Subject: Welding robot for our small cells

Hello,

We build welding cells for small fabrication shops: frames, brackets and pipe work in steel. We need our own six-axis robot arm for MIG/MAG welding, complete with wire feeder and torch. We expect to sell 300 a year. It is a mid-priced product: a shop must be able to justify it, but it has to last for years on two shifts.

The arm stands on our riser, whose top is 400 mm wide and 500 mm long. It has four M16 anchors on a 300 mm square, centred. The arm should reach 1.4 m from its upright turning axis to the middle of its wrist, and carry 6 kg on its tool flange at full stretch. Fixtures stand on both sides, so it must turn at least 150° each way. Between welds we want at least 150°/s from the big axes and 400°/s from the wrist. Seams must repeat within 0.1 mm either way.

Our torch mounts use a 36 mm pilot and four M4 screws on a 56 mm circle. We weld with 1.2 mm wire at up to 350 A, 60% duty. The cabinet gives 220 V three-phase, 4 kW.

The cells are tight and dirty. Spatter and grinding dust get everywhere, and on our present arms the torch cable catches on clamps and wears out first. That must stop. If the torch hits a fixture, the robot should stop before the neck bends. Welding current must never find its way into the arm.

Our crane limits the arm, with feeder and torch, to 220 kg. It should still know its position after a weekend without power. Covers must come off for service without pulling the cables out.

We leave the construction, the processes and the suppliers to you.

Regards,
Cell engineering

# The design

**What the cell asks of the joints**

The worst static case is the arm stretched level. Estimated link masses give, about the shoulder, 9.81 × (32 × 0.29 + 29 × 0.65 + 13 × 1.1 + 3 × 1.3) + 60 × 1.36 ≈ 540 N m. The elbow sees about 150 N m. For the waist the worst case is swinging about 70 kg m² at full stretch. At 1.41 m, 0.1 mm is only 0.24 arcmin, so backlash decides the gearing.

**Decisions**

1. **The torch cable runs inside the forearm and wrist.** A cable outside needs a free loop beside the wrist, which is what catches on clamps. The 20 mm cable passes a 50 mm sleeve at J4, a 28 mm tunnel in the forearm and a 24 mm tube at J6. It bows up between the forearm's beams, and near the wrist about 25 mm above them, to gain length for J5.

2. **The feeder sits behind the elbow.** The wire then has about 0.9 m to the torch mount. On the turret it would be lighter on J2, but the torch cable would also have to pass J2 and J3 and grow by more than the 585 mm lower arm.

3. **The wrist motors stay at the forearm's root.** A 40 mm motor on the J6 axis would block the cable's way. Belts in the two beams drive J5 and J6 from about 250 and 320 mm behind the wrist. J6 continues through a shaft on the J5 axis and a mitre pair. The price is that J5 and J6 are coupled, which the controller must correct.

4. **Lengths.** 155 mm from waist to shoulder axis, 585 mm lower arm, and a forearm 200 mm up and 640 mm forward give 155 + 585 + √(640² + 200²) = 1,410 mm.

5. **One lower arm on the right, with the J2 motor opposite it on the axis.** An arm between two cheeks needs a second bearing in line. A balancing spring is not needed, since the motor holds the static load.

6. **Cycloidal reducers at J1 to J3, strain wave at J4 to J6.** A planetary box with 3 arcmin of play would let the wrist move 1.2 mm at full reach. The reducers' own bearings carry the links, with a support bearing added at J5.

| Axis | Needs | Gives, rated / peak |
|---|---|---|
| J1 | 70 kg m² to 175°/s in about 0.2 s | 400 / 1,200 N m |
| J2 | 540 N m | 646 / 1,940 N m |
| J3 | 150 N m | 268 / 806 N m |
| J4 | 60 N off its axis | 57 / 173 N m |
| J5 | 60 N off its axis | 25 / 56 N m |
| J6 | 60 N off its axis | 8 / 27 N m |

Before the wrist's own weight, J5 holds 60 N at 25/60 = 0.42 m from its axis, and J6 at 8/60 = 0.13 m.

7. **The waist is hollow, with its motor beside the axis.** A motor on the axis would force the cables outside. Gears of 21 and 73 teeth and a 30:1 reducer give 104:1. Trunks of 20 and 13 mm and the 16 mm welding cable pass a 44 mm opening.

8. **Iron below the elbow, aluminium from there on.** Base, turret and lower arm are ductile iron for stiffness. Elbow, forearm and wrist are A356, because their weight loads J2 at a long lever. The lower arm is a box of 126 × 68 mm at its waist, with 6 mm walls. Even the full J2 peak there gives 1,940,000/70,000 ≈ 28 MPa, ignoring the corner bevels, against a yield of about 320. Tripled at the cable-tie holes that is 84, still under a fatigue strength of about 200.

9. **Joints hold by friction.** J2's twelve M10 screws on a 118 mm circle must pass 1,940/0.059 = 33 kN. At about 44 kN each and a friction of 0.15 they hold about 80 kN.

10. **Stops absorb an overrun, but not yet a driven runaway.** J2 and J3 meet polyurethane buffers. J1 meets a mild steel pin in a polyurethane sleeve, which bends and is replaced. About 300 J over 22 mm means a mean force of 14 kN. That is the moving mass alone. J2's motor, still pushing at its peak, adds 1,940/0.135 × 0.025 ≈ 360 J to the arm's 205, and its buffer takes 250. Stronger stops, or a cut-off that acts before them, must be worked out before release. J4 to J6 have no hard stops and rely on the controller's limits.

11. **The torch is insulated from the arm.** A 6 mm phenolic flange, bushed screws and a glass-fibre dowel part it from the tool flange. A sprung sensor that trips at 30 N opens the stop circuit.

12. **Dirt is kept out.** The belt covers lie on NBR gaskets squeezed from 1 to 0.8 mm. The wrist motors' chamber is closed, with a cast tunnel for the torch cable and grommets for the leads. The elbow's rear cover is in two halves that come off round the torch cable.

**Making 300 a year**

- Large links: sand cast, then machined at the joints. Die-casting tools would not pay at 300, and weldments would need as much machining plus stress relief.
- Base and covers: drafted patterns. Turret, lower arm, elbow, forearm and wrist have no draft and need bought-in printed sand cores.
- J1 gears: 16MnCr5, hobbed and case-hardened.
- Sleeves, cartridge and flanges: turned.
- Plates, guards and feeder case: laser-cut, folded where needed.
- Bought: servo motors with brakes and absolute encoders, reducers, belts, bearings, seals, sockets, buffers, wire drive, sensor and neck.

**Cables**

- Motor power and signals enter at two keyed sockets on the base, and branch at a junction on the turret.
- Leads climb inside the lower arm, with swivelling conduits over J2 and J3.
- The welding cable is clipped outside the lower arm, with service loops at J2 and J3.
- Two lithium cells outside the base keep the encoders alive and can be changed with the power on.

**Assembly and service**

1. Join J1 reducer, turret and base; add guard tube, bottom plate, stop pin and J1 motor.
2. Fit J2 reducer, motor, buffers and lower arm.
3. Build the elbow on the bench with J3 and J4, then hoist it on.
4. Bolt on the forearm; fit the wrist between J5 reducer and support bearing; shim the mitre gears.
5. Plug the leads into the wrist motors, fit the motors and tension their belts in slotted plates.
6. Draw in the rest of the harness, grease, close the forearm's covers, fit the tool flange, and zero the axes with pin and blade.
7. Fit the feeder, the elbow's rear cover and the torch; test insulation and stop circuit.

**Check against the brief**

The model below still lacks the torch cable's rails and the new run of the elbow's leads; these, the protection against a driven runaway, and the space still to be measured for the free loops, hold up its release.

- Reach 1.4 m: met, 1,410 mm.
- 6 kg at full stretch: the drives hold it on estimated masses, within the wrist's offset limits above; the tilting moment on the reducers' bearings is to be tested.
- Turn of 150° each way: met, 170°.
- Speeds: to be tested. The gearing is laid out for 175, 175, 210, 450, 450 and 630°/s, but that runs every motor above its rated speed. The worst is J4, at 4,875 rpm against 400 W / 1.27 N m = 3,010 rpm. Even the 400°/s asked takes J4 to 4,333 rpm, so the motors are ordered by their top speed too: 3,500 rpm for J1 and J2, 4,000 for J3 and 5,000 for J4 to J6.
- Repeat within 0.1 mm: to be tested. J1's gears alone, with 0.1 mm of play, let the wrist move 0.1/73/30 × 1,410 ≈ 0.06 mm, and the reducers' specification names no backlash: its limit must be worked out first.
- Riser: met. The base covers 411 × 350 mm on the 300 mm square; its plugs overhang the rear edge.
- Torch mount: met, 36 mm pilot and four M4 on 56 mm.
- 1.2 mm wire: met, wire drive and contact tip are for that size.
- 350 A at 60%: to be tested. Welding socket, cable nipple and neck are rated for 350 A, but the power sleeve and tip holder are my own, and the cable's heat stays inside the forearm.
- 4 kW supply: to be tested. The motors' ratings add up to 5.25 kW, so they must not all work hard together: the controller must cap the robot's total draw at 4 kW by gentler starts, at some cost in cycle time. Lifting the stretched arm with J2 and J3 at the 150°/s asked takes only (540 + 150) × 2.62 ≈ 1,800 W before losses.
- 220 kg: met by estimate. The links add up to about 191 kg, over my own budget of 173.
- Torch cable clear of clamps: missed at one place. Near the wrist its bow stands above the forearm's beams, where a clamp can still catch it. Smooth rails on both beams must stand out past the bow at every angle of J5; the wrist, 118 mm wide, and the torch swing between them.
- Dust, cable life, torch crash, insulation and position memory: to be tested. The torch cable bends to three diameters at J5 and twists up to 150 + 220 = 370° in about 0.9 m; a cable rated for both has yet to be specified.
- Years on two shifts: not shown. The life of reducers, bearings and belts has to be calculated for the cell's duty cycle.
- Covers off with cables in place: met for the forearm's belt covers, but missed at the elbow, where J5's and J6's leads must be unplugged before its side cover comes off. Longer leads must run down the seam and under that cover; the gap before the feeder has to be checked for them. The lower arm's two caps come loose but stay threaded on their leads.
- 300 a year: met by the processes chosen, if the foundry can buy the cores.
- Price: not costed.

Weak spots, of which I accept all but the free loops:

- The J1 pin must be replaced after a hard overrun, and the J2 and J3 buffers inspected.
- The welding cable's service loops and the two conduits hang free on the arm's right side, so fixtures must keep clear of them. With fixtures on both sides a loop could be torn and bare the welding current, so the controller must count the space they sweep as part of the arm, and stop before it meets a fixture. That space is still to be measured over J2's and J3's whole travel, and no robot goes out before it is entered. The fixtures differ from cell to cell, so each shop must enter its own before the arm runs among them.
- J2's motor and reducer pilots have only 0.04 mm of play each, so the 182 mm bore is gauged on the machine, before the turret is unclamped.
- The turret's boss for the J1 reducer is a heavy place without riser or chill; the first three castings are sectioned there, and the foundry sets a chill if they show pores.

design.py (build123d, millimetres) builds the pieces and their assembly, and ends with product, the parts list, where each made piece names the folder of its shop programs. Its other words: bodies: what moves as one, the first standing still; joins: how the copies of a body hold; joints: a tree, each at 0 in the pose drawn; stops: copies that meet at the end of a range; couples: gears, screws, belts and cables; cables: drawn only; order: each copy with the way it comes from, and how far; show: about six seconds of the product at work; stands: false if it is held, hung or bolted down; mounted: what a wall, door or bench holds; yearly: how many are made in a year; spec: the ratings, loads, sizes and flows of such a product; drives: what moves each axis; tools: tool points with their payload. Part 1 of 7:

FILE: design.py
"""Six-axis hollow-wrist welding robot, 1.4 m reach, 6 kg payload, with wire feeder and torch."""

import math
from collections import namedtuple
from functools import cache

from build123d import *


# ---------------------------------------------------------------- axes
# Each link has its own frame: x forward, y to the robot's left, z up.
J2_HEIGHT, J2_AHEAD = 445, 155
ARM_LENGTH = 585  # J2 to J3
J4_RISE = 200  # J3 to the forearm's axis
FOREARM_LENGTH = 640  # J3 to the wrist centre
FLANGE_X = 100  # wrist centre to the tool flange
LEAN, RISE, DROOP = 23, 14, 70
NECK_BEND = 23

BASE = Rot(0, 0, -90)
ARM = BASE * Pos(J2_AHEAD, 0, J2_HEIGHT) * Rot(0, -LEAN, 0)
ELBOW = ARM * Pos(0, 0, ARM_LENGTH) * Rot(0, LEAN - RISE, 0)
FORE = ELBOW * Pos(0, 0, J4_RISE)
WRIST = FORE * Pos(FOREARM_LENGTH, 0, 0) * Rot(0, DROOP, 0)

FRONT, REAR, LEFT, RIGHT, UP, DOWN = (1, 0, 0), (-1, 0, 0), (0, 1, 0), (0, -1, 0), (0, 0, 1), (0, 0, -1)
ON = (Align.CENTER, Align.CENTER, Align.MIN)


def at(x, y, z, way):
    """A place on a face that looks toward `way`."""
    return Location(Plane((x, y, z), x_dir=LEFT if way[0] else FRONT, z_dir=way))


def lift(place, height):
    return place * Pos(0, 0, height)


def flip(place):
    return place * Rot(180, 0, 0)


def polar(radius, degrees):
    return radius * math.cos(math.radians(degrees)), radius * math.sin(math.radians(degrees))


def ring(place, circle, count, start=0):
    return [place * Pos(*polar(circle / 2, start + 360 * k / count)) for k in range(count)]


def side(y):
    """A sketch plane in x and z; it extrudes to the robot's right."""
    return Plane.XZ.offset(-y)


# ---------------------------------------------------------------- screws and machined features
# Cap screws are class 12.9; all screws are set with thread locker.
Thread = namedtuple("Thread", "pitch clear head key")
METRIC = {3: Thread(0.5, 3.4, 5.5, 2.5), 4: Thread(0.7, 4.5, 7, 3), 5: Thread(0.8, 5.5, 8.5, 4), 6: Thread(1, 6.6, 10, 5),
          8: Thread(1.25, 9, 13, 6), 10: Thread(1.5, 11, 16, 8)}
STOCK = 3  # on the machined faces of castings
PLAY = 0.04  # comes off a pilot
PRESS, BEARING_FIT, SLIDE_FIT = 0.05, 0.01, 0.02  # interference of pressed seats and of inner rings; play of an outer ring that floats
LEAD = 0.5  # lead-in chamfer
DRILL_POINT = 140
DOWEL_D, DOWEL_LONG, PIN_FIT, REAM_STOCK = 4, 10, 0.02, 0.15  # a pin is so much tight in one piece, and free in the other

Facing = namedtuple("Facing", "title place length width over", defaults=(STOCK + 1,))  # a face milled flat
Seat = namedtuple("Seat", "title place d depth cored over", defaults=(0, STOCK + 1))  # a round seat or spot face
Spigot = namedtuple("Spigot", "title place d depth outer")  # a round register left standing
Window = namedtuple("Window", "title place length width radius depth band", defaults=(0,))  # band: metal stands only so far in from its edge
Drilled = namedtuple("Drilled", "title places d depth countersink", defaults=(0,))  # countersink: its diameter, at 90 degrees
Tapped = namedtuple("Tapped", "title places m depth countersink", defaults=(0,))
Reamed = namedtuple("Reamed", "title places d depth")


class Bolts(namedtuple("Bolts", "name places m grip length")):
    """A set of socket cap screws. The places lie on the joint face and look toward the heads."""

    @property
    def heads(self):
        return [lift(p, self.grip) for p in self.places]

    def tapped(self, through=0):
        return Tapped(self.name + "s", self.places, self.m, through or math.ceil(self.length - self.grip + 2 * METRIC[self.m].pitch))

    def drilled(self):
        """The clearance holes, drilled from the joint face."""
        return Drilled(self.name + "s", [flip(p) for p in self.places], METRIC[self.m].clear, self.grip + 1)

    def drilled_from_heads(self):
        return Drilled(self.name + "s", self.heads, METRIC[self.m].clear, self.grip + 1)

    def sunk(self, depth):
        return [Seat(self.name + " counterbore", lift(p, depth), METRIC[self.m].head + 1.5, depth, 0, 0) for p in self.heads]

    def seen_from(self, place):
        """The same screws in the coordinates of a piece that stands at `place`."""
        return self._replace(places=[place.inverse() * p for p in self.places])


def dowel_hole(place, tight, piece=Pos(), depth=DOWEL_LONG / 2 + 1):
    """The hole for a dowel in a face that looks along `place`, in the coordinates of a piece that stands at `piece`."""
    return Reamed("dowel hole", [piece.inverse() * place], DOWEL_D + (-PIN_FIT if tight else PIN_FIT), depth)


# At the calibration pose (lower arm upright, forearm level, flange forward) a 6 mm pin drops through two holes at J1, J2, J3 and J5,
# and a 4 mm blade into two notches at J4 and J6
ZERO_PIN, ZERO_BLADE = 6, 4


def zero_hole(place, depth):
    return Reamed("zero pin hole", [place], ZERO_PIN, depth)


def zero_notch(place, depth):
    return Window("zero notch", place, ZERO_BLADE, 14, 1.9, depth)


def section(*corners):
    """Half the section of a round piece, from corners (diameter, z) or (diameter, z, chamfer)."""
    with BuildSketch(Plane.XZ) as half:
        Polygon(*chamfered([(c[0] / 2, *c[1:]) for c in corners]), align=None)
    return half.sketch


def chamfered(corners):
    points = []
    for k, corner in enumerate(corners):
        if len(corner) == 2:
            points.append(corner)
            continue
        for other in (corners[k - 1], corners[(k + 1) % len(corners)]):
            share = corner[2] / math.dist(corner[:2], other[:2])
            points.append((corner[0] + (other[0] - corner[0]) * share, corner[1] + (other[1] - corner[1]) * share))
    return points


def wrap(*circles):
    """The outline that runs anticlockwise round circles (x, y, radius); a negative radius is a hollow."""
    ends = []
    for (x0, y0, r0), (x1, y1, r1) in zip(circles, circles[1:] + circles[:1]):
        out = math.atan2(y1 - y0, x1 - x0) - math.acos((r0 - r1) / math.hypot(x1 - x0, y1 - y0))
        way = Vector(math.cos(out), math.sin(out))
        ends.append((Vector(x0, y0) + way * r0, Vector(x1, y1) + way * r1))
    edges = []
    for (start, end), (following, _) in zip(ends, ends[1:] + ends[:1]):
        edges += [Edge.make_line(start, end), Edge.make_tangent_arc(end, end - start, following)]
    return Face(Wire(edges))


def inset(circles, by):
    return [(x, y, r - by) for x, y, r in circles]


def removed_by(feature):
    """The metal that one machined feature takes away."""
    with BuildPart(mode=Mode.PRIVATE) as metal:
        match feature:
            case Facing(_, _, length, width, over):
                Box(length, width, over, align=ON)
            case Window(_, _, length, width, radius, depth):
                with BuildSketch(Plane.XY.offset(1)):
                    RectangleRounded(length, width, radius)
                extrude(amount=-depth - 1)
            case Seat(_, _, d, depth, _, over):
                mouth = [(d + 2 * LEAD, over), (d + 2 * LEAD, 0), (d, -LEAD)] if depth > 1 and d > 20 else [(d, over)]
                revolve(section((0, -depth), (0, over), *mouth, (d, -depth)), Axis.Z)
            case Spigot(_, _, d, depth, outer):
                revolve(section((d, -depth), (outer, -depth), (outer, STOCK + 1), (d - 2 * LEAD, STOCK + 1), (d - 2 * LEAD, 0), (d, -LEAD)), Axis.Z)
            case Drilled(_, _, d, depth):
                revolve(section((0, 0), (d, 0), (d, -depth), (0, -depth - point_of(d))), Axis.Z)
            case Tapped(_, _, m, depth):
                core, deep = drilled_for(feature)
                revolve(section((0, 0), (m, 0), (m, -depth), (core, -depth), (core, -deep), (0, -deep - point_of(core))), Axis.Z)
            case Reamed(_, _, d, depth):
                core, deep = drilled_for(feature)
                revolve(section((0, 0), (d, 0), (d, -depth), (core, -depth), (core, -deep), (0, -deep - point_of(core))), Axis.Z)
        if mouth_d := getattr(feature, "countersink", 0):
            revolve(section((0, 0), (mouth_d, 0), (0, -mouth_d / 2)), Axis.Z)
    return [metal.part.moved(p) for p in getattr(feature, "places", None) or [feature.place]]


def pilot(d):
    return d - PLAY


def point_of(d):
    return d / 2 / math.tan(math.radians(DRILL_POINT / 2))


def tap_drill(m):
    return round(m - METRIC[m].pitch + 0.01, 1)


def drilled_for(hole):
    """The diameter and depth to which a hole is drilled."""
    if isinstance(hole, Tapped):
        return tap_drill(hole.m), hole.depth + 2 * METRIC[hole.m].pitch
    if isinstance(hole, Reamed):
        return round(hole.d - REAM_STOCK + 0.01, 1) if hole.d < 13 else hole.d - 0.5, hole.depth + 1
    return hole.d, hole.depth


def machine(features):
    """Cuts the features from the part being built."""
    if features:
        add([metal for feature in features for metal in removed_by(feature)], mode=Mode.SUBTRACT)


def boss(place, d, height, mode=Mode.ADD):
    with Locations(place):
        Cylinder(d / 2, height, align=ON, mode=mode)


def block(x, y, z, radius=0, mode=Mode.ADD):
    """A block between the limits x, y and z, with rounded edges."""
    with BuildPart(mode=Mode.PRIVATE) as lump:
        with Locations((x[0], y[0], z[0])):
            Box(x[1] - x[0], y[1] - y[0], z[1] - z[0], align=(Align.MIN,) * 3)
        if radius:
            fillet(lump.edges(), radius)
    add(lump.part, mode=mode)


# ---------------------------------------------------------------- bought drives
# AC servo motors with 24 V spring brake and absolute encoder; standard frames, pilots and shafts.
Motor = namedtuple("Motor", "frame length pilot circle m flange shaft reach key watts newton_metres grams")
J1_MOTOR = Motor(130, 170, 110, 145, 8, 13, 22, 55, 6, 1500, 4.8, 8200)
J2_MOTOR = Motor(130, 212, 110, 145, 8, 13, 22, 55, 6, 2000, 7.7, 10500)
J3_MOTOR = Motor(100, 178, 95, 115, 6, 10, 19, 40, 6, 1000, 3.2, 4600)
# The three wrist motors are ordered with shafts 2 to 4 mm shorter than standard.
J4_MOTOR = Motor(60, 110, 50, 70, 4, 7.5, 14, 27, 5, 400, 1.27, 1600)
J5_MOTOR = Motor(60, 100, 50, 70, 4, 7.5, 14, 26, 5, 200, 0.64, 1200)
J6_MOTOR = Motor(40, 112, 30, 46, 4, 5, 8, 23, 3, 150, 0.48, 800)
MOTOR_PLUG, MOTOR_PLUG_HIGH = 14, 10  # the keyed angle plug of a wrist motor

# Reducers. z = 0 is the flange's face on the input side
Reducer = namedtuple("Reducer", "od flange circle count m body back nose out_d out_z out_circle out_count out_m shaft bore tail ratio rated peak grams")
J1_GEAR = Reducer(250, 15, 233, 12, 8, 200, 8, 62, 168, 70, 140, 10, 10, 84, 58, 22, 30, 490, 1225, 15000)
J2_GEAR = Reducer(222, 15, 204, 12, 8, 182, 16, 52, 150, 58, 118, 12, 10, 38, 0, 70, 105, 784, 1960, 12700)
J3_GEAR = Reducer(160, 12, 146, 12, 6, 128, 16, 42, 104, 46, 82, 10, 8, 32, 0, 37, 105, 412, 1029, 6300)
J4_GEAR = Reducer(150, 11, 137, 12, 5, 122, 58, 26, 104, 30, 84, 8, 6, 65, 58, 142, 50, 76, 216, 4500)
J5_GEAR = Reducer(95, 8, 84, 8, 4, 74, 5, 20, 62, 25, 45, 6, 4, 12, 0, 26, 50, 25, 56, 850)
J6_GEAR = Reducer(98, 8, 88, 8, 4, 78, 30, 14, 64, 16, 52, 8, 4, 36, 30, 46, 30, 15, 27, 1200)
J6_DRAG = 0.3  # N m, to turn the hollow input of J6 with its seals and mitre gears

# HTD belts: pitch, width, back and land from the pitch line, tooth depth
Profile = namedtuple("Profile", "pitch width back land depth")
HTD_3M, HTD_5M = Profile(3, 9, 0.8, 0.38, 1.15), Profile(5, 9, 1.17, 0.57, 2.06)
Belt = namedtuple("Belt", "profile teeth driver driven")
J4_BELT, J5_BELT, J6_BELT = Belt(HTD_5M, 84, 40, 52), Belt(HTD_3M, 204, 32, 40), Belt(HTD_3M, 245, 24, 36)
PULLEY_FACE, PULLEY_FLANGE, PULLEY_HUB = 10.4, 1.2, 7
BELT_SLACKEN, BELT_TIGHTEN = 4, 2  # how far a motor slides from where its belt is taut


def pitch_radius(profile, teeth):
    return teeth * profile.pitch / (2 * math.pi)


def centres(belt):
    """The distance between the pulleys at which the belt is taut."""
    r1, r2 = pitch_radius(belt.profile, belt.driver), pitch_radius(belt.profile, belt.driven)
    free = belt.teeth * belt.profile.pitch - math.pi * (r1 + r2)
    return (free + math.sqrt(free ** 2 - 8 * (r1 - r2) ** 2)) / 4


# stock sheet
THIN, SHEET, PLATE, HEAVY, THICK = 1.52, 2.28, 3.04, 4.76, 6.35
WASHER, CLINCH_HOLE = 0.8, 5.4  # M4 washer; hole for an M4 clinch nut
FACE_RING_CORD, FACE_RING_DEEP, FACE_RING_WIDE = 2, 1.5, 2.6  # O-rings between faces are squeezed by a quarter
PLUG_M = 8
GASKET_SHEET, GASKET = 1, 0.8  # flat gaskets as cut, and as squeezed

# ---------------------------------------------------------------- base and J1
FOOT_HALF, FOOT_REAR, FOOT_HIGH, FOOT_CORNER = 175, 208, 24, 20
ANCHOR_SQUARE, ANCHOR_HOLE, FLOOR_DOWEL = 300, 18, 8  # four M16 anchors, and dowels
DRUM_D, DRUM_HIGH, IRON_WALL, BASE_DRAFT = 348, 216, 7, 1
BOX_REAR, BOX_HALF, BOX_HIGH, BOX_CORNER = 236, 115, 195, 20
J1_SEAT, DECK_THICK = 236, 16
DECK_Z = J1_SEAT - J1_GEAR.out_z
# The deck is a ribbed 45 degree cone from the carrier's pad down to the drum, and as stiff in tilt as the J1 bearing
PAD_D, GUTTER_Z, CONE_WALL, DECK_RIBS, DECK_RIB = J1_GEAR.out_d + 16, 117, 9, 12, 6
RELIEF_LONG, RELIEF_DEEP = 220, 8  # between the feet; the bottom plate lies in it
BOTTOM_SQUARE, BOTTOM_CORNER, BOTTOM_TAIL = 343, 120, 125
BOTTOM_AT = at(0, 0, RELIEF_DEEP, DOWN)
BOTTOM_BOLTS = Bolts("Bottom plate screw", [BOTTOM_AT * Pos(x, hand * y) for x, y in [*(polar(180, a) for a in (30, 60, 120)), (-180, 118), (-229.5, 45)]
                                            for hand in (-1, 1)], 4, GASKET + THIN, 10)
PANEL_Z, PANEL_WIDE, PANEL_HIGH = 100, 200, 170
PANEL_WINDOW = PANEL_WIDE - 30, PANEL_HIGH - 32, 10
TUBE_D, TUBE_BORE, TUBE_SEAT, TUBE_COLLAR, TUBE_WAY = 55, 49, 56, 60, 44  # cable guard tube, and the way through its two bushes
# The stop of J1 is a pin, pressed in, with a polyurethane sleeve
STOP_D, STOP_CORE, STOP_HIGH = 37, 25, 20
# J1's pin is of mild steel and stands free in a well. An overrun at rated speed (300 J) bends it by 25 degrees, which is 22 mm of travel
# at 19 kN or less
J1_PIN_D, J1_PIN_FREE, J1_PIN_SUNK, J1_WELL = 24, 65, 36, (62, 32)
CARRIER_RING = 64  # O-ring under the J1 carrier

SKIRT_D, SKIRT_LOW, SKIRT_TOP = 344, 218, 310
TRAY_Z, CEILING_Z, J1_MOTOR_Z = 295, 284, 311
J1_MODULE, J1_PINION_TEETH, J1_WHEEL_TEETH, J1_FACE = 2, 21, 73, 18
J1_MOTOR_ANGLE = 82
J1_MOTOR_XY = polar(J1_MODULE * (J1_PINION_TEETH + J1_WHEEL_TEETH) / 2, J1_MOTOR_ANGLE)
J1_PINION_LENGTH = 49
SEAL_OD, SEAL_WIDE = 70, 7

J1_AT = at(0, 0, J1_SEAT, DOWN) * Rot(0, 0, -J1_MOTOR_ANGLE - 15)
J1_MOTOR_AT = at(*J1_MOTOR_XY, J1_MOTOR_Z, DOWN) * Rot(0, 0, 180)
J1_INPUT_AT = at(0, 0, J1_SEAT, DOWN) * Rot(0, 0, -J1_MOTOR_ANGLE)
J1_ROTOR_AT = at(*J1_MOTOR_XY, J1_MOTOR_Z, DOWN) * Rot(0, 0, -J1_MOTOR_ANGLE)
J1_WHEEL_AT = flip(lift(J1_INPUT_AT, -J1_GEAR.tail))
J1_PINION_AT = flip(lift(J1_ROTOR_AT, J1_MOTOR.reach + 1))
TUBE_AT = at(0, 0, DECK_Z - DECK_THICK, UP)
PANEL_FACE = at(-BOX_REAR, 0, PANEL_Z, REAR)
PANEL_AT = lift(PANEL_FACE, GASKET)


def case_bolts(name, place, gear, length):
    return Bolts(name, ring(place, gear.circle, gear.count), gear.m, gear.flange, length)


def output_bolts(name, place, gear, grip, length):
    return Bolts(name, ring(lift(place, gear.out_z), gear.out_circle, gear.out_count), gear.out_m, grip, length)


def motor_bolts(name, place, motor, length):
    return Bolts(name, ring(flip(place), motor.circle, 4, 45), motor.m, motor.flange, length)


J1_CASE = case_bolts("J1 case screw", J1_AT, J1_GEAR, 30)
J1_OUTPUT = output_bolts("J1 carrier screw", J1_AT, J1_GEAR, DECK_THICK, 30)
J1_MOTOR_BOLTS = motor_bolts("J1 motor screw", J1_MOTOR_AT, J1_MOTOR, 25)
J1_WHEEL_BOLTS = Bolts("J1 wheel screw", ring(J1_WHEEL_AT, 71, 6), 5, 10, 20)
J1_PINION_BOLT = Bolts("J1 pinion screw", [flip(J1_PINION_AT)], 6, PLATE, 16)
PANEL_BOLTS = Bolts("Connector plate screw", [PANEL_FACE * Pos(u * (PANEL_WIDE / 2 - 8), v * (PANEL_HIGH / 2 - 8)) for u in (-1, 0, 1)
                                              for v in (-1, 0, 1) if u or v], 5, GASKET + PLATE, 12)
J1_LUG_Y, J1_LUG_Z, J1_LUG_OUT, J1_LUG_SLOPE, J1_LUG_BLEND = (-16, 8), (SKIRT_LOW - 9, 268), 28, 12, 8
J1_STOP_AT = at(-194, -sum(J1_LUG_Y) / 2, 165, UP)  # half a turn from the lug's middle, so that both ends of the travel are alike
J1_ZERO_R, J1_ZERO_ANGLE, J1_ZERO_BOSS, SKIRT_TAB = 190, 205, BOX_HIGH + 8, (236, 254)
TRANSPORT_ANGLES, TRANSPORT_Z, TRANSPORT_M = (73, 104), 270, 10  # a lifting bracket bolts to this pair of lugs, and another to the pair opposite
J1_PLUGS = Tapped("grease plugs", [at(-60, -50, TRAY_Z, UP), at(-66, -14, TRAY_Z, UP)], PLUG_M, 14)

GUARD_REAR, GUARD_FRONT, GUARD_Y, GUARD_WING = -59, 85, 161, 52
GUARD_LOW, GUARD_TOP, GUARD_POST = 326, 483, 12
GUARD_BOLTS = Bolts("Motor guard screw", [at(GUARD_REAR, GUARD_Y - y, 345, REAR) for y in (44, 28)], 4, GUARD_POST, 16)

# Sockets on the connector plate: (across, down, length) of the upright housings 16B and 10B, and (across, down, shell diameter)
POWER_SOCKET, SIGNAL_SOCKET, WELD_SOCKET, GAS_SOCKET = (-58, 14, 113), (10, 14, 93), (63, 49, 30), (63, 15, 12)
HOUSINGS, SOCKETS = [POWER_SOCKET, SIGNAL_SOCKET], [WELD_SOCKET, GAS_SOCKET]
POWER_SOCKET_AT, SIGNAL_SOCKET_AT = HOUSING_PLACES = [PANEL_AT * Pos(x, y, PLATE) * Rot(0, 0, 90) for x, y, _ in HOUSINGS]
HOUSING_WIDE, OVER_LEVERS, HOUSING_END, HOUSING_SIDE, SOCKET_INSIDE, CORD_GRIP = 43, 57, 13.5, 4, 20, 14
POWER_TRUNK, SIGNAL_TRUNK, WRIST_LEAD, EARTH_WIRE = 20, 13, 8, 3.5


def housing_holes(long):
    return [Pos(u * (long / 2 - 5), v * 16) for u in (-1, 1) for v in (-1, 1)]


HOUSING_BOLTS = Bolts("Socket housing screw", [place * p for place, socket in zip(HOUSING_PLACES, HOUSINGS) for p in housing_holes(socket[2])], 4, 4, 8)
SOCKET_BOLTS = Bolts("Socket screw", [p for x, y, d in SOCKETS for p in ring(PANEL_AT * Pos(x, y, PLATE), (d + 3) * math.sqrt(2), 4, 45)], 3, 3, 6)
BOARD_LONG, BOARD_WIDE, BOARD_THICK, BOARD_STAND = 60, 46, 1.6, 12
BOARD_HOLES = [(u * (BOARD_LONG / 2 - 4), v * (BOARD_WIDE / 2 - 4)) for u in (-1, 1) for v in (-1, 1)]
BATTERY_AT, BATTERY_NECK = PANEL_AT * Pos(57, -30, PLATE) * Rot(0, 0, -90), 8  # outside: the cells are changed with the power on
BOARD_AT = flip(lift(BATTERY_AT, -PLATE - BOARD_STAND))
BOARD_BOLTS = Bolts("Board screw", [BOARD_AT * Pos(*p) for p in BOARD_HOLES], 3, BOARD_THICK, 6)
STAND_BOLTS = Bolts("Standoff screw", [flip(lift(p, -BOARD_STAND)) for p in BOARD_BOLTS.places], 3, PLATE, 6)
EARTH_BOLT = Bolts("Earth screw", [PANEL_AT * Pos(-58, -58)], 5, PLATE, 12)
EARTH_AT, TERMINAL_THICK = flip(EARTH_BOLT.places[0]), 2
BASE_EARTH = Bolts("Base earth screw", [at(-46, -14, DECK_Z - DECK_THICK, DOWN)], 5, TERMINAL_THICK, 10)
BATTERY_BOLTS = Bolts("Battery screw", [flip(BATTERY_AT * Pos(u, 0)) for u in (-20, 20)], 3, PLATE, 10)
BATTERY_LONG, BATTERY_WIDE, BATTERY_HIGH = 58, 31, 24  # for two ER14505 cells side by side, above the screws
BATTERY_THREAD, CELL_PLUG, ENCODER_PLUG = 8.5, (23, 2), (-20, -9)  # the plugs' first pins on the board

# ---------------------------------------------------------------- shoulder and J2
RING_R, RING_FAR, RING_FRONT_Y, RING_REAR_Y = 119, -87, -24, 10
POCKET_R, POCKET_FLOOR = 110, -56
J2_MOTOR_Y, J2_SEAT = -8, -85
J2_AT = at(J2_AHEAD, J2_SEAT, J2_HEIGHT, RIGHT)
J2_MOTOR_AT = at(J2_AHEAD, J2_MOTOR_Y, J2_HEIGHT, RIGHT) * Rot(0, 0, -90)
J2_CASE = case_bolts("J2 case screw", J2_AT, J2_GEAR, 30)
J2_MOTOR_BOLTS = motor_bolts("J2 motor screw", J2_MOTOR_AT, J2_MOTOR, 25)
# The arm's lug meets a polyurethane buffer end on, just beyond each end of the travel. An overrun at rated speed (205 J) takes 22 of its
# 25 mm of travel, at 21 kN
J2_BACK, J2_FORWARD, J2_OVERRUN = 70, 150, 1.5
BUFFER_D, BUFFER_LONG, BUFFER_M, BUFFER_STUD, BUFFER_R, BUFFER_Y = 40, 50, 8, 12, 135, -112
BUFFER_RELIEF_D, BUFFER_RELIEF_LONG, BUFFER_RELIEF_FLARE = BUFFER_D + 4, 18, 8  # cast into the skirt's rim; flare in degrees a side
J2_LUG_HALF, J2_LUG_R, J2_LUG_WALL = 17, 150, 14  # the lug is a sector of twice so many degrees
J2_STOPS = [Pos(J2_AHEAD, BUFFER_Y, J2_HEIGHT) * Rot(0, hand * (travel + J2_OVERRUN + J2_LUG_HALF), 0) * at(hand * BUFFER_LONG, 0, BUFFER_R, (-hand, 0, 0))
            for hand, travel in ((1, J2_FORWARD), (-1, J2_BACK))]
J2_ZERO, J2_ZERO_PAD = polar(124, 103), (RING_FAR + 6, RING_FAR + 26)
J2_PLUGS = Tapped("grease plugs", [at(J2_AHEAD + x, POCKET_FLOOR, J2_HEIGHT + z, LEFT) for x, z in ((16, 83), (-20, -83))], PLUG_M, 14)
JUNCTION_LONG, JUNCTION_WIDE, JUNCTION_HIGH, JUNCTION_PLUG = 84, 52, 48, 12
JUNCTION_AT = at(-112, -8, TRAY_Z, UP)
JUNCTION_BOLTS = Bolts("Junction screw", [JUNCTION_AT * Pos(u * (JUNCTION_WIDE / 2 + 6), 24) for u in (-1, 1)], 4, 4, 10)

# ---------------------------------------------------------------- lower arm
# along the arm: z, half width, inner face, outer face
ARM_ROWS = [(0, 99, -146, -202), (70, 97, -155, -217), (140, 88, -160, -226), (220, 76, -156, -224), (320, 66, -141, -209),
            (420, 63, -122, -190), (500, 67, -108, -175), (ARM_LENGTH, 73, -100, -158)]
ARM_BEVEL, ARM_CROWN, ARM_WALL = 16, 3, 6
HUB_R, HUB_INNER, HUB_OUTER, HUB_POCKET, HUB_WEB = 100, -111, -210, 142, 16
TOP_R, TOP_INNER, TOP_OUTER, TOP_POCKET, TOP_WEB = 74, -73, -162, 104, 14
CAP_RIM = 11
J2_OUTPUT = output_bolts("J2 carrier screw", at(0, J2_SEAT, 0, RIGHT), J2_GEAR, HUB_WEB, 30)
HUB_CAP_AT, TOP_CAP_AT = at(0, HUB_OUTER, 0, RIGHT), at(0, TOP_OUTER, ARM_LENGTH, RIGHT)
HUB_CAP_BOLTS = Bolts("Shoulder cap screw", ring(HUB_CAP_AT, HUB_POCKET + CAP_RIM, 6), 4, SHEET, 10)
TOP_CAP_BOLTS = Bolts("Elbow cap screw", ring(TOP_CAP_AT, TOP_POCKET + CAP_RIM, 4, 45), 4, SHEET, 10)
ARM_EARTH = Bolts("Arm earth screw", ring(at(0, J2_SEAT - J2_GEAR.out_z - HUB_WEB, 0, RIGHT), 124, 1, 75), 5, TERMINAL_THICK, 10)
# Each end of a conduit lies in a fitting; a set screw stands in a corrugation, so that the conduit swivels and can't pull out.
CONDUIT_D, CONDUIT_BORE, CAP_HOLE = 32, 26, 31
CLAMP_D, CLAMP_CIRCLE, CLAMP_LONG, CLAMP_SHOULDER, EYE_D = 50, 41, 26, 6, CONDUIT_BORE + 2
CONDUIT_SET = at(0, CLAMP_D / 2, 12, LEFT)
HUB_FITTING_AT, TOP_FITTING_AT = lift(HUB_CAP_AT, SHEET), lift(TOP_CAP_AT, SHEET)
HUB_FITTING_BOLTS = Bolts("Shoulder fitting screw", ring(flip(HUB_FITTING_AT), CLAMP_CIRCLE, 3, 90), 4, SHEET, 8)
TOP_FITTING_BOLTS = Bolts("Elbow fitting screw", ring(flip(TOP_FITTING_AT), CLAMP_CIRCLE, 3, 90), 4, SHEET, 8)
WELD_CABLE_D, CLIP_WALL, CLIP_REACH = 16, 1.5, 20  # the welding cable is clipped along the arm's outer face
CLIP_BOLTS = Bolts("Cable clip screw", [at(0, y, z, RIGHT) for y, z in ((-230, 190), (-218, 300), (-186, 470))], 6, CLIP_WALL, 10)
# One clip holds the J2 motor's leads on the tray, the other the welding cable on a post
CLIP_POST = (-24, -70, 395)
TRAY_CLIP_BOLT = Bolts("Tray clip screw", [at(-10, -138, TRAY_Z, UP) * Rot(0, 0, -90), at(*CLIP_POST, UP) * Rot(0, 0, -40)], 6, CLIP_WALL, 10)

# ---------------------------------------------------------------- elbow, J3 and J4
CUP_R, CUP_BORE, CUP_NEAR, CUP_FAR = 98, 182, 42, -66
J3_MOTOR_Y, J3_SEAT = -8, -52
J3_AT = at(0, J3_SEAT, 0, RIGHT)
J3_MOTOR_AT = at(0, J3_MOTOR_Y, 0, RIGHT) * Rot(0, 0, -90)
J3_CASE = case_bolts("J3 case screw", J3_AT, J3_GEAR, 25)
J3_ON_ARM = at(0, J3_SEAT, ARM_LENGTH, RIGHT) * Rot(0, 0, RISE - LEAN)
J3_OUTPUT = output_bolts("J3 carrier screw", J3_ON_ARM, J3_GEAR, TOP_WEB, 25)
J3_MOTOR_BOLTS = motor_bolts("J3 motor screw", J3_MOTOR_AT, J3_MOTOR, 20)
# The arm's upper lug meets a buffer like J2's, but shorter and in the arm's colour, end on, just beyond each end of the travel
J3_UP, J3_DOWN, J3_OVERRUN, J3_LUG_HALF = 90, 80, 1.5, 32
J3_BUFFER_LONG, J3_BUFFER_R, J3_BUFFER_Y = 30, 104, -88
J3_BOSS_LONG, J3_TIE_THICK, J3_TIE_TOP = 25, 22, 91  # the boss behind each buffer, and the web that carries the rear one
J3_STOPS = [Rot(0, -hand * (travel + J3_OVERRUN), 0) * at(hand * (J3_LUG_HALF + J3_BUFFER_LONG), J3_BUFFER_Y, -J3_BUFFER_R, (-hand, 0, 0))
            for hand, travel in ((1, J3_DOWN), (-1, J3_UP))]
J3_ZERO, J3_ZERO_LONG = 105, 36  # below the axis
J3_PLUGS = Tapped("grease plugs", [at(x, J3_MOTOR_Y, z, LEFT) for x, z in (polar(59, 90), polar(59, 194))], PLUG_M, 11)

BARREL_R, BULGE_R, LOBE = 83, 51, (-66, 116, 30)
BARREL_REAR, BARREL_FRONT, J4_SEAT, ALU_WALL = 30, 168, 152, 6
BARREL_PADS, BARREL_PAD_TOP = ((60, 80), (110, 134)), J4_RISE + BARREL_R + 8
J4_MOTOR_ANGLE = -35  # from the robot's left, about the forearm's axis
J4_MOTOR_Y, J4_MOTOR_Z = (a + b for a, b in zip((0, J4_RISE), polar(centres(J4_BELT), J4_MOTOR_ANGLE)))
ELBOW_SHAPE = [(0, J4_RISE, BARREL_R), LOBE, (J4_MOTOR_Y, J4_MOTOR_Z, BULGE_R)]
REAR_SHAPE = [(0, J4_RISE, BARREL_R), (J4_MOTOR_Y, J4_MOTOR_Z, BULGE_R - 1)]
GLAND_AT, GLAND_HOLE = at(BARREL_FRONT, -66, 118, FRONT), 28
BUSH_BOLTS = Bolts("Cable bush screw", ring(GLAND_AT, 35, 2, 150), 3, 5, 10)
J4_AT = at(J4_SEAT, 0, J4_RISE, FRONT)
J4_MOTOR_AT = at(BARREL_REAR, J4_MOTOR_Y, J4_MOTOR_Z, REAR) * Rot(0, 0, -J4_MOTOR_ANGLE)
INPUT_BEARING, INPUT_BEARING_AT = (J4_GEAR.shaft, 85, 10), at(BARREL_REAR, 0, J4_RISE, FRONT)  # 6813, takes the belt's pull
PULLEY_NOSE = 0.5  # bears on the inner ring alone
J4_PULLEY_AT = flip(lift(INPUT_BEARING_AT, -PULLEY_NOSE))
J4_CASE = case_bolts("J4 case screw", J4_AT, J4_GEAR, 20)
REAR_COVER_DEEP, COVER_WALL, COVER_FOOT, NOTCH = 33, 4, 6, 9.6
REAR_COVER_FACE = at(BARREL_REAR, 0, 0, REAR)
REAR_COVER_AT, COVER_SCREW = lift(REAR_COVER_FACE, GASKET), (4, GASKET + COVER_FOOT, 14)
# The rear cover is in two halves, which draw back and go off sideways past feeder and cables
COVER_SEAM, SEAM_STRIP, COVER_GASKET_WIDE, FELT_RING = 1, 1.5, 5, (53, 67, 5)  # sponge strips fill the seam; the felt ring is stretched on the sleeve
REAR_COVER_BOLTS = Bolts("Elbow cover screw", [at(BARREL_REAR, y, z, REAR) for y, z in ((22, 273), (104, 182), (115, 120))], *COVER_SCREW)
SIDE_COVER_BOLTS = Bolts("Elbow side cover screw", [at(BARREL_REAR, y, z, REAR) for y, z in ((-22, 273), (-76, 196))], *COVER_SCREW)
# The leads of the feeder, J5 and J6 plug into three M23 angle sockets on the right flank, with room for fingers round each nut
SOCKET_PAD_X, SOCKET_PAD_Y, SOCKET_PAD_Z, SOCKET_PAD, SOCKET_PITCH = 92, -99, 160, (40, 130), 45
ELBOW_SOCKETS = [at(SOCKET_PAD_X, SOCKET_PAD_Y, SOCKET_PAD_Z + k * SOCKET_PITCH, RIGHT) for k in (-1, 0, 1)]
M23, M23_FLANGE, M23_HOLES, M23_NECK, M23_NUT, M23_PLUG_LONG, M23_MATED = (23, 1), 32, 25, 19, 28, 69, 15
M23_MOUTH = at(-42, 0, 26, REAR)
M23_PLUG_AT = lift(M23_MOUTH, -M23_MATED)
ELBOW_SOCKET_BOLTS = Bolts("Elbow socket screw", [p for place in ELBOW_SOCKETS for p in ring(place, M23_HOLES * math.sqrt(2), 4, 45)], 3, 3, 8)


def plate_bolts(motor_name, place, motor, spots):
    """The screws that hold a motor to its sliding plate, and those that clamp the plate."""
    return (Bolts(motor_name + " screw", ring(flip(place), motor.circle, 4, 45), motor.m, motor.flange, round(motor.flange + HEAVY)),
            Bolts(motor_name + " plate screw", [place * Pos(*s) for s in spots], 4, HEAVY + WASHER, 12))


# motor plates: x points away from the driven pulley
J4_PLATE_SPOTS, J5_PLATE_SPOTS, J6_PLATE_SPOTS = [(-38, -48), (-38, 48)], [(-43, -14), (-43, 14), (52, -8)], [(-32, -10), (-32, 10), (32, 4)]
J4_MOTOR_BOLTS, J4_PLATE_BOLTS = plate_bolts("J4 motor", J4_MOTOR_AT, J4_MOTOR, J4_PLATE_SPOTS)

STAY_Y, STAY_WIDE, STAY_EYE, STAY_HEEL = -96, 22, (226, 99), (124, 60)
EYE_PLATE_AT = at(0, STAY_Y, 0, RIGHT)
STAY_AT = lift(EYE_PLATE_AT, THICK)
STAY_BOLTS = Bolts("Stay screw", [STAY_AT * Pos(*spot) for spot in (STAY_HEEL, (STAY_HEEL[0], 100))], 6, THICK, 16)
EYE_PLATE_BOLTS = Bolts("Eye plate screw", [flip(STAY_AT * Pos(x, STAY_HEEL[1])) for x in (196, 242)], 6, THICK, 12)
CLAMP_AT = at(STAY_EYE[0], STAY_Y - THICK, STAY_EYE[1], RIGHT)
CLAMP_BOLTS = Bolts("Conduit clamp screw", ring(flip(CLAMP_AT), CLAMP_CIRCLE, 3, 90), 4, THICK, 12)

# ---------------------------------------------------------------- wire feeder
SHELF_Z, SHELF_REAR = 46, -140
FEEDER_FRONT, FEEDER_REAR, FEEDER_NEAR, FEEDER_FAR, FEEDER_LOW, FEEDER_TOP = -36, -243, 90, -70, 100, 253
FEEDER_LIP, BRACKET_WEB, BRACKET_TOE = 24, -146, -102
TRAY_FRONT, TRAY_REAR, TRAY_NEAR, TRAY_FAR = -225, -303, 101, -56  # the perforated plate
WINDOW_X, WINDOW_Z, WINDOW_LONG, WINDOW_HIGH = -140, 183, 134, 62
# The side door hangs on a piano hinge and swings over to lie on the lid; the knob's tongue turns into a slot in the floor.
HINGE_WIDE, HINGE_THICK, KNUCKLE_D, KNUCKLES, DOOR_GAP = 25, 0.8, 4, 13, 0.5
HINGE_LONG = FEEDER_FRONT - FEEDER_REAR - 2
HINGE_AT = at(FEEDER_REAR + 1, FEEDER_NEAR + KNUCKLE_D / 2, FEEDER_TOP + KNUCKLE_D / 2, FRONT)
KNOB_AT, KNOB_D, KNOB_HIGH = at(-132, FEEDER_NEAR, 142, LEFT), 32, 14
LATCH_D, LATCH_FLATS, LATCH_DEEP, SPINDLE_SQUARE = 19, 16, 12, 7
TONGUE_REACH, TONGUE_WIDE, TONGUE_THICK = 43, 18, 3
TONGUE_AT = lift(KNOB_AT, -LATCH_DEEP - TONGUE_THICK)
KNOB_BOLT = Bolts("Knob screw", [flip(TONGUE_AT)], 5, 0, 8)
BRACKET_Y = (-38, 30)
SHELF_BOLTS = Bolts("Feeder bracket screw", [at(-116, y, SHELF_Z, UP) for y in (-26, -4, 18)], 6, 2 * HEAVY, 20)
FEED_AT = at(-150, 0, FEEDER_LOW + SHEET, UP)
FEED_BOLTS = Bolts("Feeder screw", [flip(FEED_AT * Pos(x, y)) for x in (-72, -26) for y in (-28, 14)], 5, SHEET + HEAVY, 16)
LID_BOLTS = Bolts("Feeder lid screw", [at(x, y, FEEDER_TOP - THIN, UP) for x in (FEEDER_FRONT - 15, FEEDER_REAR + 15) for y in (-45, 45)], 4, THIN, 6)
ROLL_D, WELD_INLET = 40, (-222, -40, 212)
ROLL_AT = at(-140, 0, J4_RISE - ROLL_D / 2 - 0.6, LEFT)

# ---------------------------------------------------------------- forearm, J5 and J6
DRUM_REAR, DRUM_FRONT, J4_DRUM_D, DRUM_POCKET, DRUM_WEB = 170, 238, 156, 112, 12
J4_ON_FORE = at(J4_SEAT, 0, 0, FRONT)
DRUM_AT = at(0, 0, 0, FRONT)
J4_OUTPUT = output_bolts("J4 output screw", J4_ON_FORE, J4_GEAR, DRUM_WEB, 20)
SLEEVE_D, SLEEVE_SEAT, SLEEVE_BORE = 55, 54, 50  # passes the torch cable and the leads of J5 and J6
DRUM_DOWEL = at(DRUM_FRONT, 0, 66, FRONT)
FORK_FLANGE, FORK_GAP, LEFT_FACE, RIGHT_FACE, JAW_HALF = 13, 61, 80, -76, 45
# The forearm's four screws bear on milled seats through hardened washers. The upper two are hexagon bolts in a recess that is open
# to the top, so that a spanner tightens or frees them with the motors in place
FORK_SPOTS, FORK_WASHER, FORK_SEAT = [(-56, -38), (56, -38), (30, 60), (-30, 60)], (8.4, 18, 3), DRUM_FRONT + FORK_FLANGE
FORK_PLACES = [at(DRUM_FRONT, y, z, FRONT) for y, z in FORK_SPOTS]
FORK_BOLTS, FORK_HEX_BOLTS = FORK_SCREWS = [Bolts(name, places, 8, FORK_FLANGE + FORK_WASHER[2], 35)
                                            for name, places in (("Forearm screw", FORK_PLACES[:2]), ("Forearm bolt", FORK_PLACES[2:]))]
RECESS_FRONT, RECESS_FLOOR, RECESS_WALL = 282, 46, 5
CHAMBER_FRONT, ACCESS_D, BEAM_WALL = 442, 20, 12
# The torch cable runs through the motor chamber in a cast tunnel, and the two leads go in by grommets: the chamber is closed.
TUNNEL_D, TUNNEL_BORE, LEAD_HOLE, LEAD_HOLE_R, LEAD_ANGLES = 38, 28, 16, 28, (240, 192)
LEAD_HOLES = [at(DRUM_FRONT - 4, *polar(LEAD_HOLE_R, a), REAR) for a in LEAD_ANGLES]  # J5's and J6's
LEFT_SHAPE = [(FOREARM_LENGTH, 0, 58), (402, -102, 200), (303, 50, 30), (293, -2, 20), (385, -418, -400)]
RIGHT_SHAPE = [(FOREARM_LENGTH, 0, 52), *LEFT_SHAPE[1:]]
LEFT_COVER_DEEP, RIGHT_COVER_DEEP = 32, 29
LEFT_COVER_FACE, RIGHT_COVER_FACE = at(0, LEFT_FACE, 0, LEFT), at(0, RIGHT_FACE, 0, RIGHT)
LEFT_COVER_AT, RIGHT_COVER_AT = lift(LEFT_COVER_FACE, GASKET), lift(RIGHT_COVER_FACE, GASKET)
COVER_SPOTS = [(389, -12), (497, -24), (282, 20), (345, 80), (500, 76)]
LEFT_COVER_BOLTS = Bolts("Left cover screw", [at(x, LEFT_FACE, z, LEFT) for x, z in [*COVER_SPOTS, (592, -43), (688, -19), (592, 59)]],
                         *COVER_SCREW)
RIGHT_COVER_BOLTS = Bolts("Right cover screw",
                          [at(x, RIGHT_FACE, z, RIGHT) for x, z in [*COVER_SPOTS[:1], (497, -22), *COVER_SPOTS[2:4], (500, 74), (590, -38),
                                  (590, 55)]], *COVER_SCREW)

J5_MOTOR_ANGLE, J6_MOTOR_ANGLE = 167.4, 171  # seen from the wrist centre
J5_AT = at(FOREARM_LENGTH, LEFT_FACE, 0, RIGHT) * Rot(0, 0, 12.5)
J5_LINE = at(FOREARM_LENGTH, LEFT_FACE, 0, LEFT) * Rot(0, 0, -J5_MOTOR_ANGLE)
J6_LINE = at(FOREARM_LENGTH, RIGHT_FACE, 0, RIGHT) * Rot(0, 0, J6_MOTOR_ANGLE)
J5_MOTOR_AT = J5_LINE * Pos(centres(J5_BELT), 0) * Rot(0, 0, J5_MOTOR_ANGLE - 180)
J6_MOTOR_AT = J6_LINE * Pos(centres(J6_BELT), 0) * Rot(0, 0, 180 - J6_MOTOR_ANGLE)
J5_MOTOR_BOLTS, J5_PLATE_BOLTS = plate_bolts("J5 motor", J5_MOTOR_AT, J5_MOTOR, J5_PLATE_SPOTS)
J6_MOTOR_BOLTS, J6_PLATE_BOLTS = plate_bolts("J6 motor", J6_MOTOR_AT, J6_MOTOR, J6_PLATE_SPOTS)
J5_CASE = Bolts("J5 case screw", ring(flip(lift(J5_AT, J5_GEAR.flange)), J5_GEAR.circle, J5_GEAR.count), J5_GEAR.m, J5_GEAR.flange, 16)
J5_PULLEY_LIFT, J6_PULLEY_LIFT = 6, 3.5  # of the pulleys' hubs above the beams' faces
J5_ZERO = polar(56, 39)

CARRIER_D, CARRIER_FLANGE = 78, 93
CARRIER_AT = at(FOREARM_LENGTH, RIGHT_FACE, 0, RIGHT)
CARRIER_BOLTS = Bolts("Bearing carrier screw", ring(CARRIER_AT, 86, 6, 30), 3, 4, 12)

# ---------------------------------------------------------------- wrist
CHEEK_R, CHEEK_Y = 44, 59
SLOT_LEFT, SLOT_RIGHT, SLOT_FLOOR = 45, -17, 15
WRIST_D, J6_SEAT = 118, 74
J5_ON_WRIST, J5_ZERO_AT = at(0, LEFT_FACE, 0, RIGHT), at(J5_ZERO[0], -CHEEK_Y, J5_ZERO[1], RIGHT)
J5_OUTPUT = output_bolts("J5 output screw", J5_ON_WRIST, J5_GEAR, 10, 16)
J6_AT = at(J6_SEAT, 0, 0, FRONT) * Rot(0, 0, 22.5)
WRIST_RING_HIGH = 19
RING_DOWEL = at(J6_SEAT, -54, 0, FRONT)
J6_CASE = case_bolts("J6 case screw", J6_AT, J6_GEAR, 20)._replace(grip=11.5)
J6_OUTPUT = output_bolts("J6 output screw", J6_AT, J6_GEAR, 5.5, 12)
CARTRIDGE_D, CARTRIDGE_FLANGE, CARTRIDGE_Y = 54, 76, -52
CARTRIDGE_AT = at(0, CARTRIDGE_Y, 0, RIGHT)
CARTRIDGE_BOLTS = Bolts("Cartridge screw", ring(CARTRIDGE_AT, 65, 4, 45), 4, 3, 10)
SUPPORT_BEARING, SHAFT_BEARING = (40, 52, 7), (12, 24, 6)  # 6808 and 6901
SUPPORT_Z, SHAFT_BEARING_Z = 11, (-14, 14)  # from the cartridge's flange
# A lip seal on the shaft and an O-ring on the cartridge keep the gears' grease from the belt
SHAFT_SEAL, SHAFT_SEAL_Z = (22, 7), -7
CARTRIDGE_GROOVE = (CARTRIDGE_D - 2 * FACE_RING_DEEP, -6, 2.65)  # root, start and width
MITRE_MODULE, MITRE_TEETH, MITRE_FACE, MITRE_BACK = 1.5, 32, 8, 37
SHAFT_AT = at(0, 0, 0, RIGHT) * Rot(0, 0, 180 / MITRE_TEETH)
MITRE_AT = at(0, 0, 0, FRONT)
# The cable guide is screwed to the slot's floor and to its wall, on flange sealant, and shuts the mitre gears in with their grease
GUIDE_AT = at(SLOT_FLOOR, 0, 0, FRONT)
GUIDE_FLOOR, GUIDE_WALL, GUIDE_R, GUIDE_LEFT, GUIDE_RIGHT = 8, 4.5, 36, 36, SLOT_RIGHT
GUIDE_BOLTS = Bolts("Cable guide screw", [at(SLOT_FLOOR, y, z * k, REAR) for y, z in ((-3, 32), (29, 17)) for k in (-1, 1)], 3, GUIDE_FLOOR, 14)
GUIDE_WALL_BOLTS = Bolts("Guide wall screw", [at(0, SLOT_RIGHT, 0, RIGHT) * Pos(*polar(32.5, a)) for a in (105, 180, 255)], 3, 26, 30)
J6_PLUGS = Tapped("grease plugs", [at(*polar(21, a), -GUIDE_FLOOR, DOWN) for a in (-60, 60)], 6, GUIDE_FLOOR + 2)
GUIDE_TUBE_D, GUIDE_TUBE_BORE, GUIDE_SEAL = 28, 24, (37, 4)
TORCH_CABLE_D = 20

# ---------------------------------------------------------------- torch
TOOL_AT = at(FLANGE_X, 0, 0, FRONT)
FLANGE_D, FLANGE_PILOT, TORCH_CIRCLE, SPARE_CIRCLE = 96, 36, 56, 82
ADAPTER_D, ADAPTER_HIGH, SENSOR_FLANGE, SENSOR_NOSE = 68, 22, 8, 46
# A laminate flange, a bush on each screw and a glass-fibre dowel keep the welding current from the wrist
INSULATION, SCREW_BUSH_D, SCREW_BUSH_HEAD = 6, 6, (8, 1.5)
TORCH_BOLTS = Bolts("Torch screw", ring(TOOL_AT, TORCH_CIRCLE, 4), 4, ADAPTER_HIGH + SENSOR_FLANGE + SCREW_BUSH_HEAD[1], 40)
# A set screw closes a slit ring on the torch cable's jacket, so that the adapter takes the cable's twist and the nipple none
GRIP_D, GRIP_Z, GRIP_SLIT, GRIP_SCREW = 26, (INSULATION - 2.5, 15), 3.5, (4, 16)
GRIP_AT = Rot(0, 0, 135)
GRIP_SCREW_AT = GRIP_AT * at(ADAPTER_D / 2, 0, 11, FRONT)
# The sensor's two cores run inside that jacket. They leave it beyond the ring, and plug into the sensor's rear
SENSOR_PLUG, SENSOR_PLUG_R, SENSOR_PLUG_Z = (8, 4, 9), 14.5, -6.5
BODY_Z, BODY_LONG, BODY_D, BODY_FLAT, BODY_CIRCLE = 90, 48, 50, 23, 39  # from the tool flange
SENSOR_AT, BODY_AT = lift(TOOL_AT, ADAPTER_HIGH), lift(TOOL_AT, BODY_Z)
BODY_BOLTS = Bolts("Torch body screw", ring(BODY_AT, BODY_CIRCLE, 4, 45), 4, BODY_LONG - 5, 50)
# Three dowels and a key in the neck's collar let the torch go on in one position only
FLANGE_DOWEL, SENSOR_DOWEL = (place * Pos(*polar(TORCH_CIRCLE / 2, 45)) for place in (TOOL_AT, SENSOR_AT))
BODY_DOWEL = BODY_AT * Pos(0, BODY_CIRCLE / 2)
# Inside the torch body, from its rear face: the nut drives the neck's cone into the power sleeve, which lies in the insulator
BODY_BORE, BODY_PILOT, INSULATOR_END, INSULATOR_TAIL = 30, 2, 33, (25, 12)
POWER_SLEEVE_D, POWER_SLEEVE_Z, NIPPLE_THREAD, NIPPLE_LONG = 24, 6, (16, 1), 6
# Nipple and sleeve are tightened with two spanners, onto an O-ring. Two insulating set screws then key insulator and sleeve to the body.
NIPPLE_FLATS, SLEEVE_FLATS, NIPPLE_RING, NIPPLE_RING_GAP, KEY_SCREW = 17, 21, (12, 1.5), 1.2, (5, 12)
KEY_SCREWS = [at(0, hand * SLEEVE_FLATS / 2, 20, (0, hand, 0)) for hand in (1, -1)]  # their tips
CONE_SMALL, CONE_LARGE, GAS_RING, GAS_RING_Z = (12, 21), (17, 30), (9.5, 1.5), 18
COLLAR_D, COLLAR_Z, NUT_THREAD = 23, (33.5, 39.5), (24, 1)
KEY_D, KEY_LONG, KEY_AT = 3, 14, at(-9.6, 0, 36, REAR)
# The neck: a dead outer tube, a sleeve of insulation, and the current tube with the gas and the liner in it
NECK_D, NECK_LAYERS, NECK_RADIUS, NECK_STRAIGHT, NECK_END = 19, (17, 14, 7), 90, 157, 38
HOLDER_LONG, HOLDER_D = 27, 27
HEAD = Pos(0, -NECK_RADIUS, NECK_STRAIGHT) * Rot(NECK_BEND, 0, 0) * Pos(0, NECK_RADIUS, NECK_END)
HEAD_AT = BODY_AT * HEAD
# from the start of the neck's head
HEAD_LONG, NOZZLE_Z, CONDUCTOR_END, TIP_Z = 23, 38, 48, 62
NOZZLE_SEAT_Z = HEAD_LONG + 3  # an insulating collar parts the nozzle's seat from the outer tube
NOZZLE_D, NOZZLE_LONG, NOZZLE_THREAD, HOLDER_THREAD, THREAD_LONG, RUN_OUT = 26, 56, (22, 1), (10, 1), 9, 2.5
NOZZLE_AT, TIP_AT = lift(HEAD_AT, NOZZLE_Z), lift(HEAD_AT, TIP_Z)


# ================================================================ castings
def sealed_bore(title, place, d, depth, cored, ring_bore=0):
    """A bore with a recess for an O-ring at its mouth."""
    return [Seat(title + " O-ring recess", place, (ring_bore or d) + 2 * FACE_RING_WIDE, FACE_RING_DEEP, cored, 0),
            Seat(title, lift(place, -FACE_RING_DEEP), d, depth - FACE_RING_DEEP, cored, 0)]


@cache
def base_shell(inside=False):
    """The drum and the connector box as one drafted body, or the room in them."""
    wall = IRON_WALL * inside
    with BuildPart() as shell:
        with BuildSketch(Plane.XY.offset(-STOCK)) as plan:
            Circle(DRUM_D / 2 - wall)
            with Locations((-BOX_REAR / 2, 0)):
                RectangleRounded(BOX_REAR + 2 * (STOCK + 2 if not inside else -wall - 6), 2 * (BOX_HALF - wall), BOX_CORNER - wall)
            fillet([v for v in plan.vertices() if abs(math.hypot(v.X, v.Y) - DRUM_D / 2 + wall) < 0.1 and v.X < 0], 30 + wall)
        extrude(amount=BOX_HIGH + STOCK - 2 * wall, taper=BASE_DRAFT)
        fillet(shell.edges().group_by(Axis.Z)[-1], 5)
    return shell.part


def anchors(z, way):
    return [at(x * ANCHOR_SQUARE / 2, y * ANCHOR_SQUARE / 2, z, way) for x in (-1, 1) for y in (-1, 1)]


@cache
def base_outside():
    with BuildPart() as outside:
        add(base_shell())
        with BuildSketch(Plane.XY.offset(-STOCK)):
            with Locations(((FOOT_HALF - FOOT_REAR) / 2, 0)):
                RectangleRounded(FOOT_HALF + FOOT_REAR, 2 * FOOT_HALF, FOOT_CORNER)
        foot = extrude(amount=FOOT_HIGH + STOCK, taper=1.5, mode=Mode.PRIVATE)
        add(foot.solid().fillet(3, foot.edges().group_by(Axis.Z)[-1]))
        top_d = DRUM_D - 2 * (DRUM_HIGH + STOCK) * math.tan(math.radians(BASE_DRAFT))
        revolve(section((0, 170), (top_d + 0.6, 170), (top_d - 1, DRUM_HIGH), (0, DRUM_HIGH)), Axis.Z)  # the band under the turret
        well, top = DRUM_D - 24, DECK_Z + STOCK
        revolve(section((0, top), (PAD_D, top), (PAD_D + 2 * (top - GUTTER_Z), GUTTER_Z), (well - 4, GUTTER_Z, 2), (well, DRUM_HIGH + 1),
                        (0, DRUM_HIGH + 1)), Axis.Z, mode=Mode.SUBTRACT)
        with BuildSketch(Plane.XY.offset(DECK_Z)):
            with PolarLocations((PAD_D + well) / 4, DECK_RIBS, 180 / DECK_RIBS):
                Rectangle((well - PAD_D) / 2 + 2, DECK_RIB)
        extrude(amount=GUTTER_Z - DECK_Z - 1, taper=-1.5)
        with BuildSketch(Plane(J1_STOP_AT)):  # the stop pin's well
            SlotOverall(*J1_WELL, rotation=90)
        extrude(amount=BOX_HIGH - J1_STOP_AT.position.Z + 1, taper=-3, mode=Mode.SUBTRACT)
        with Locations((*polar(J1_ZERO_R, J1_ZERO_ANGLE), J1_ZERO_BOSS)):
            Cone(11, 10, 14, align=(Align.CENTER, Align.CENTER, Align.MAX))
    return outside.part
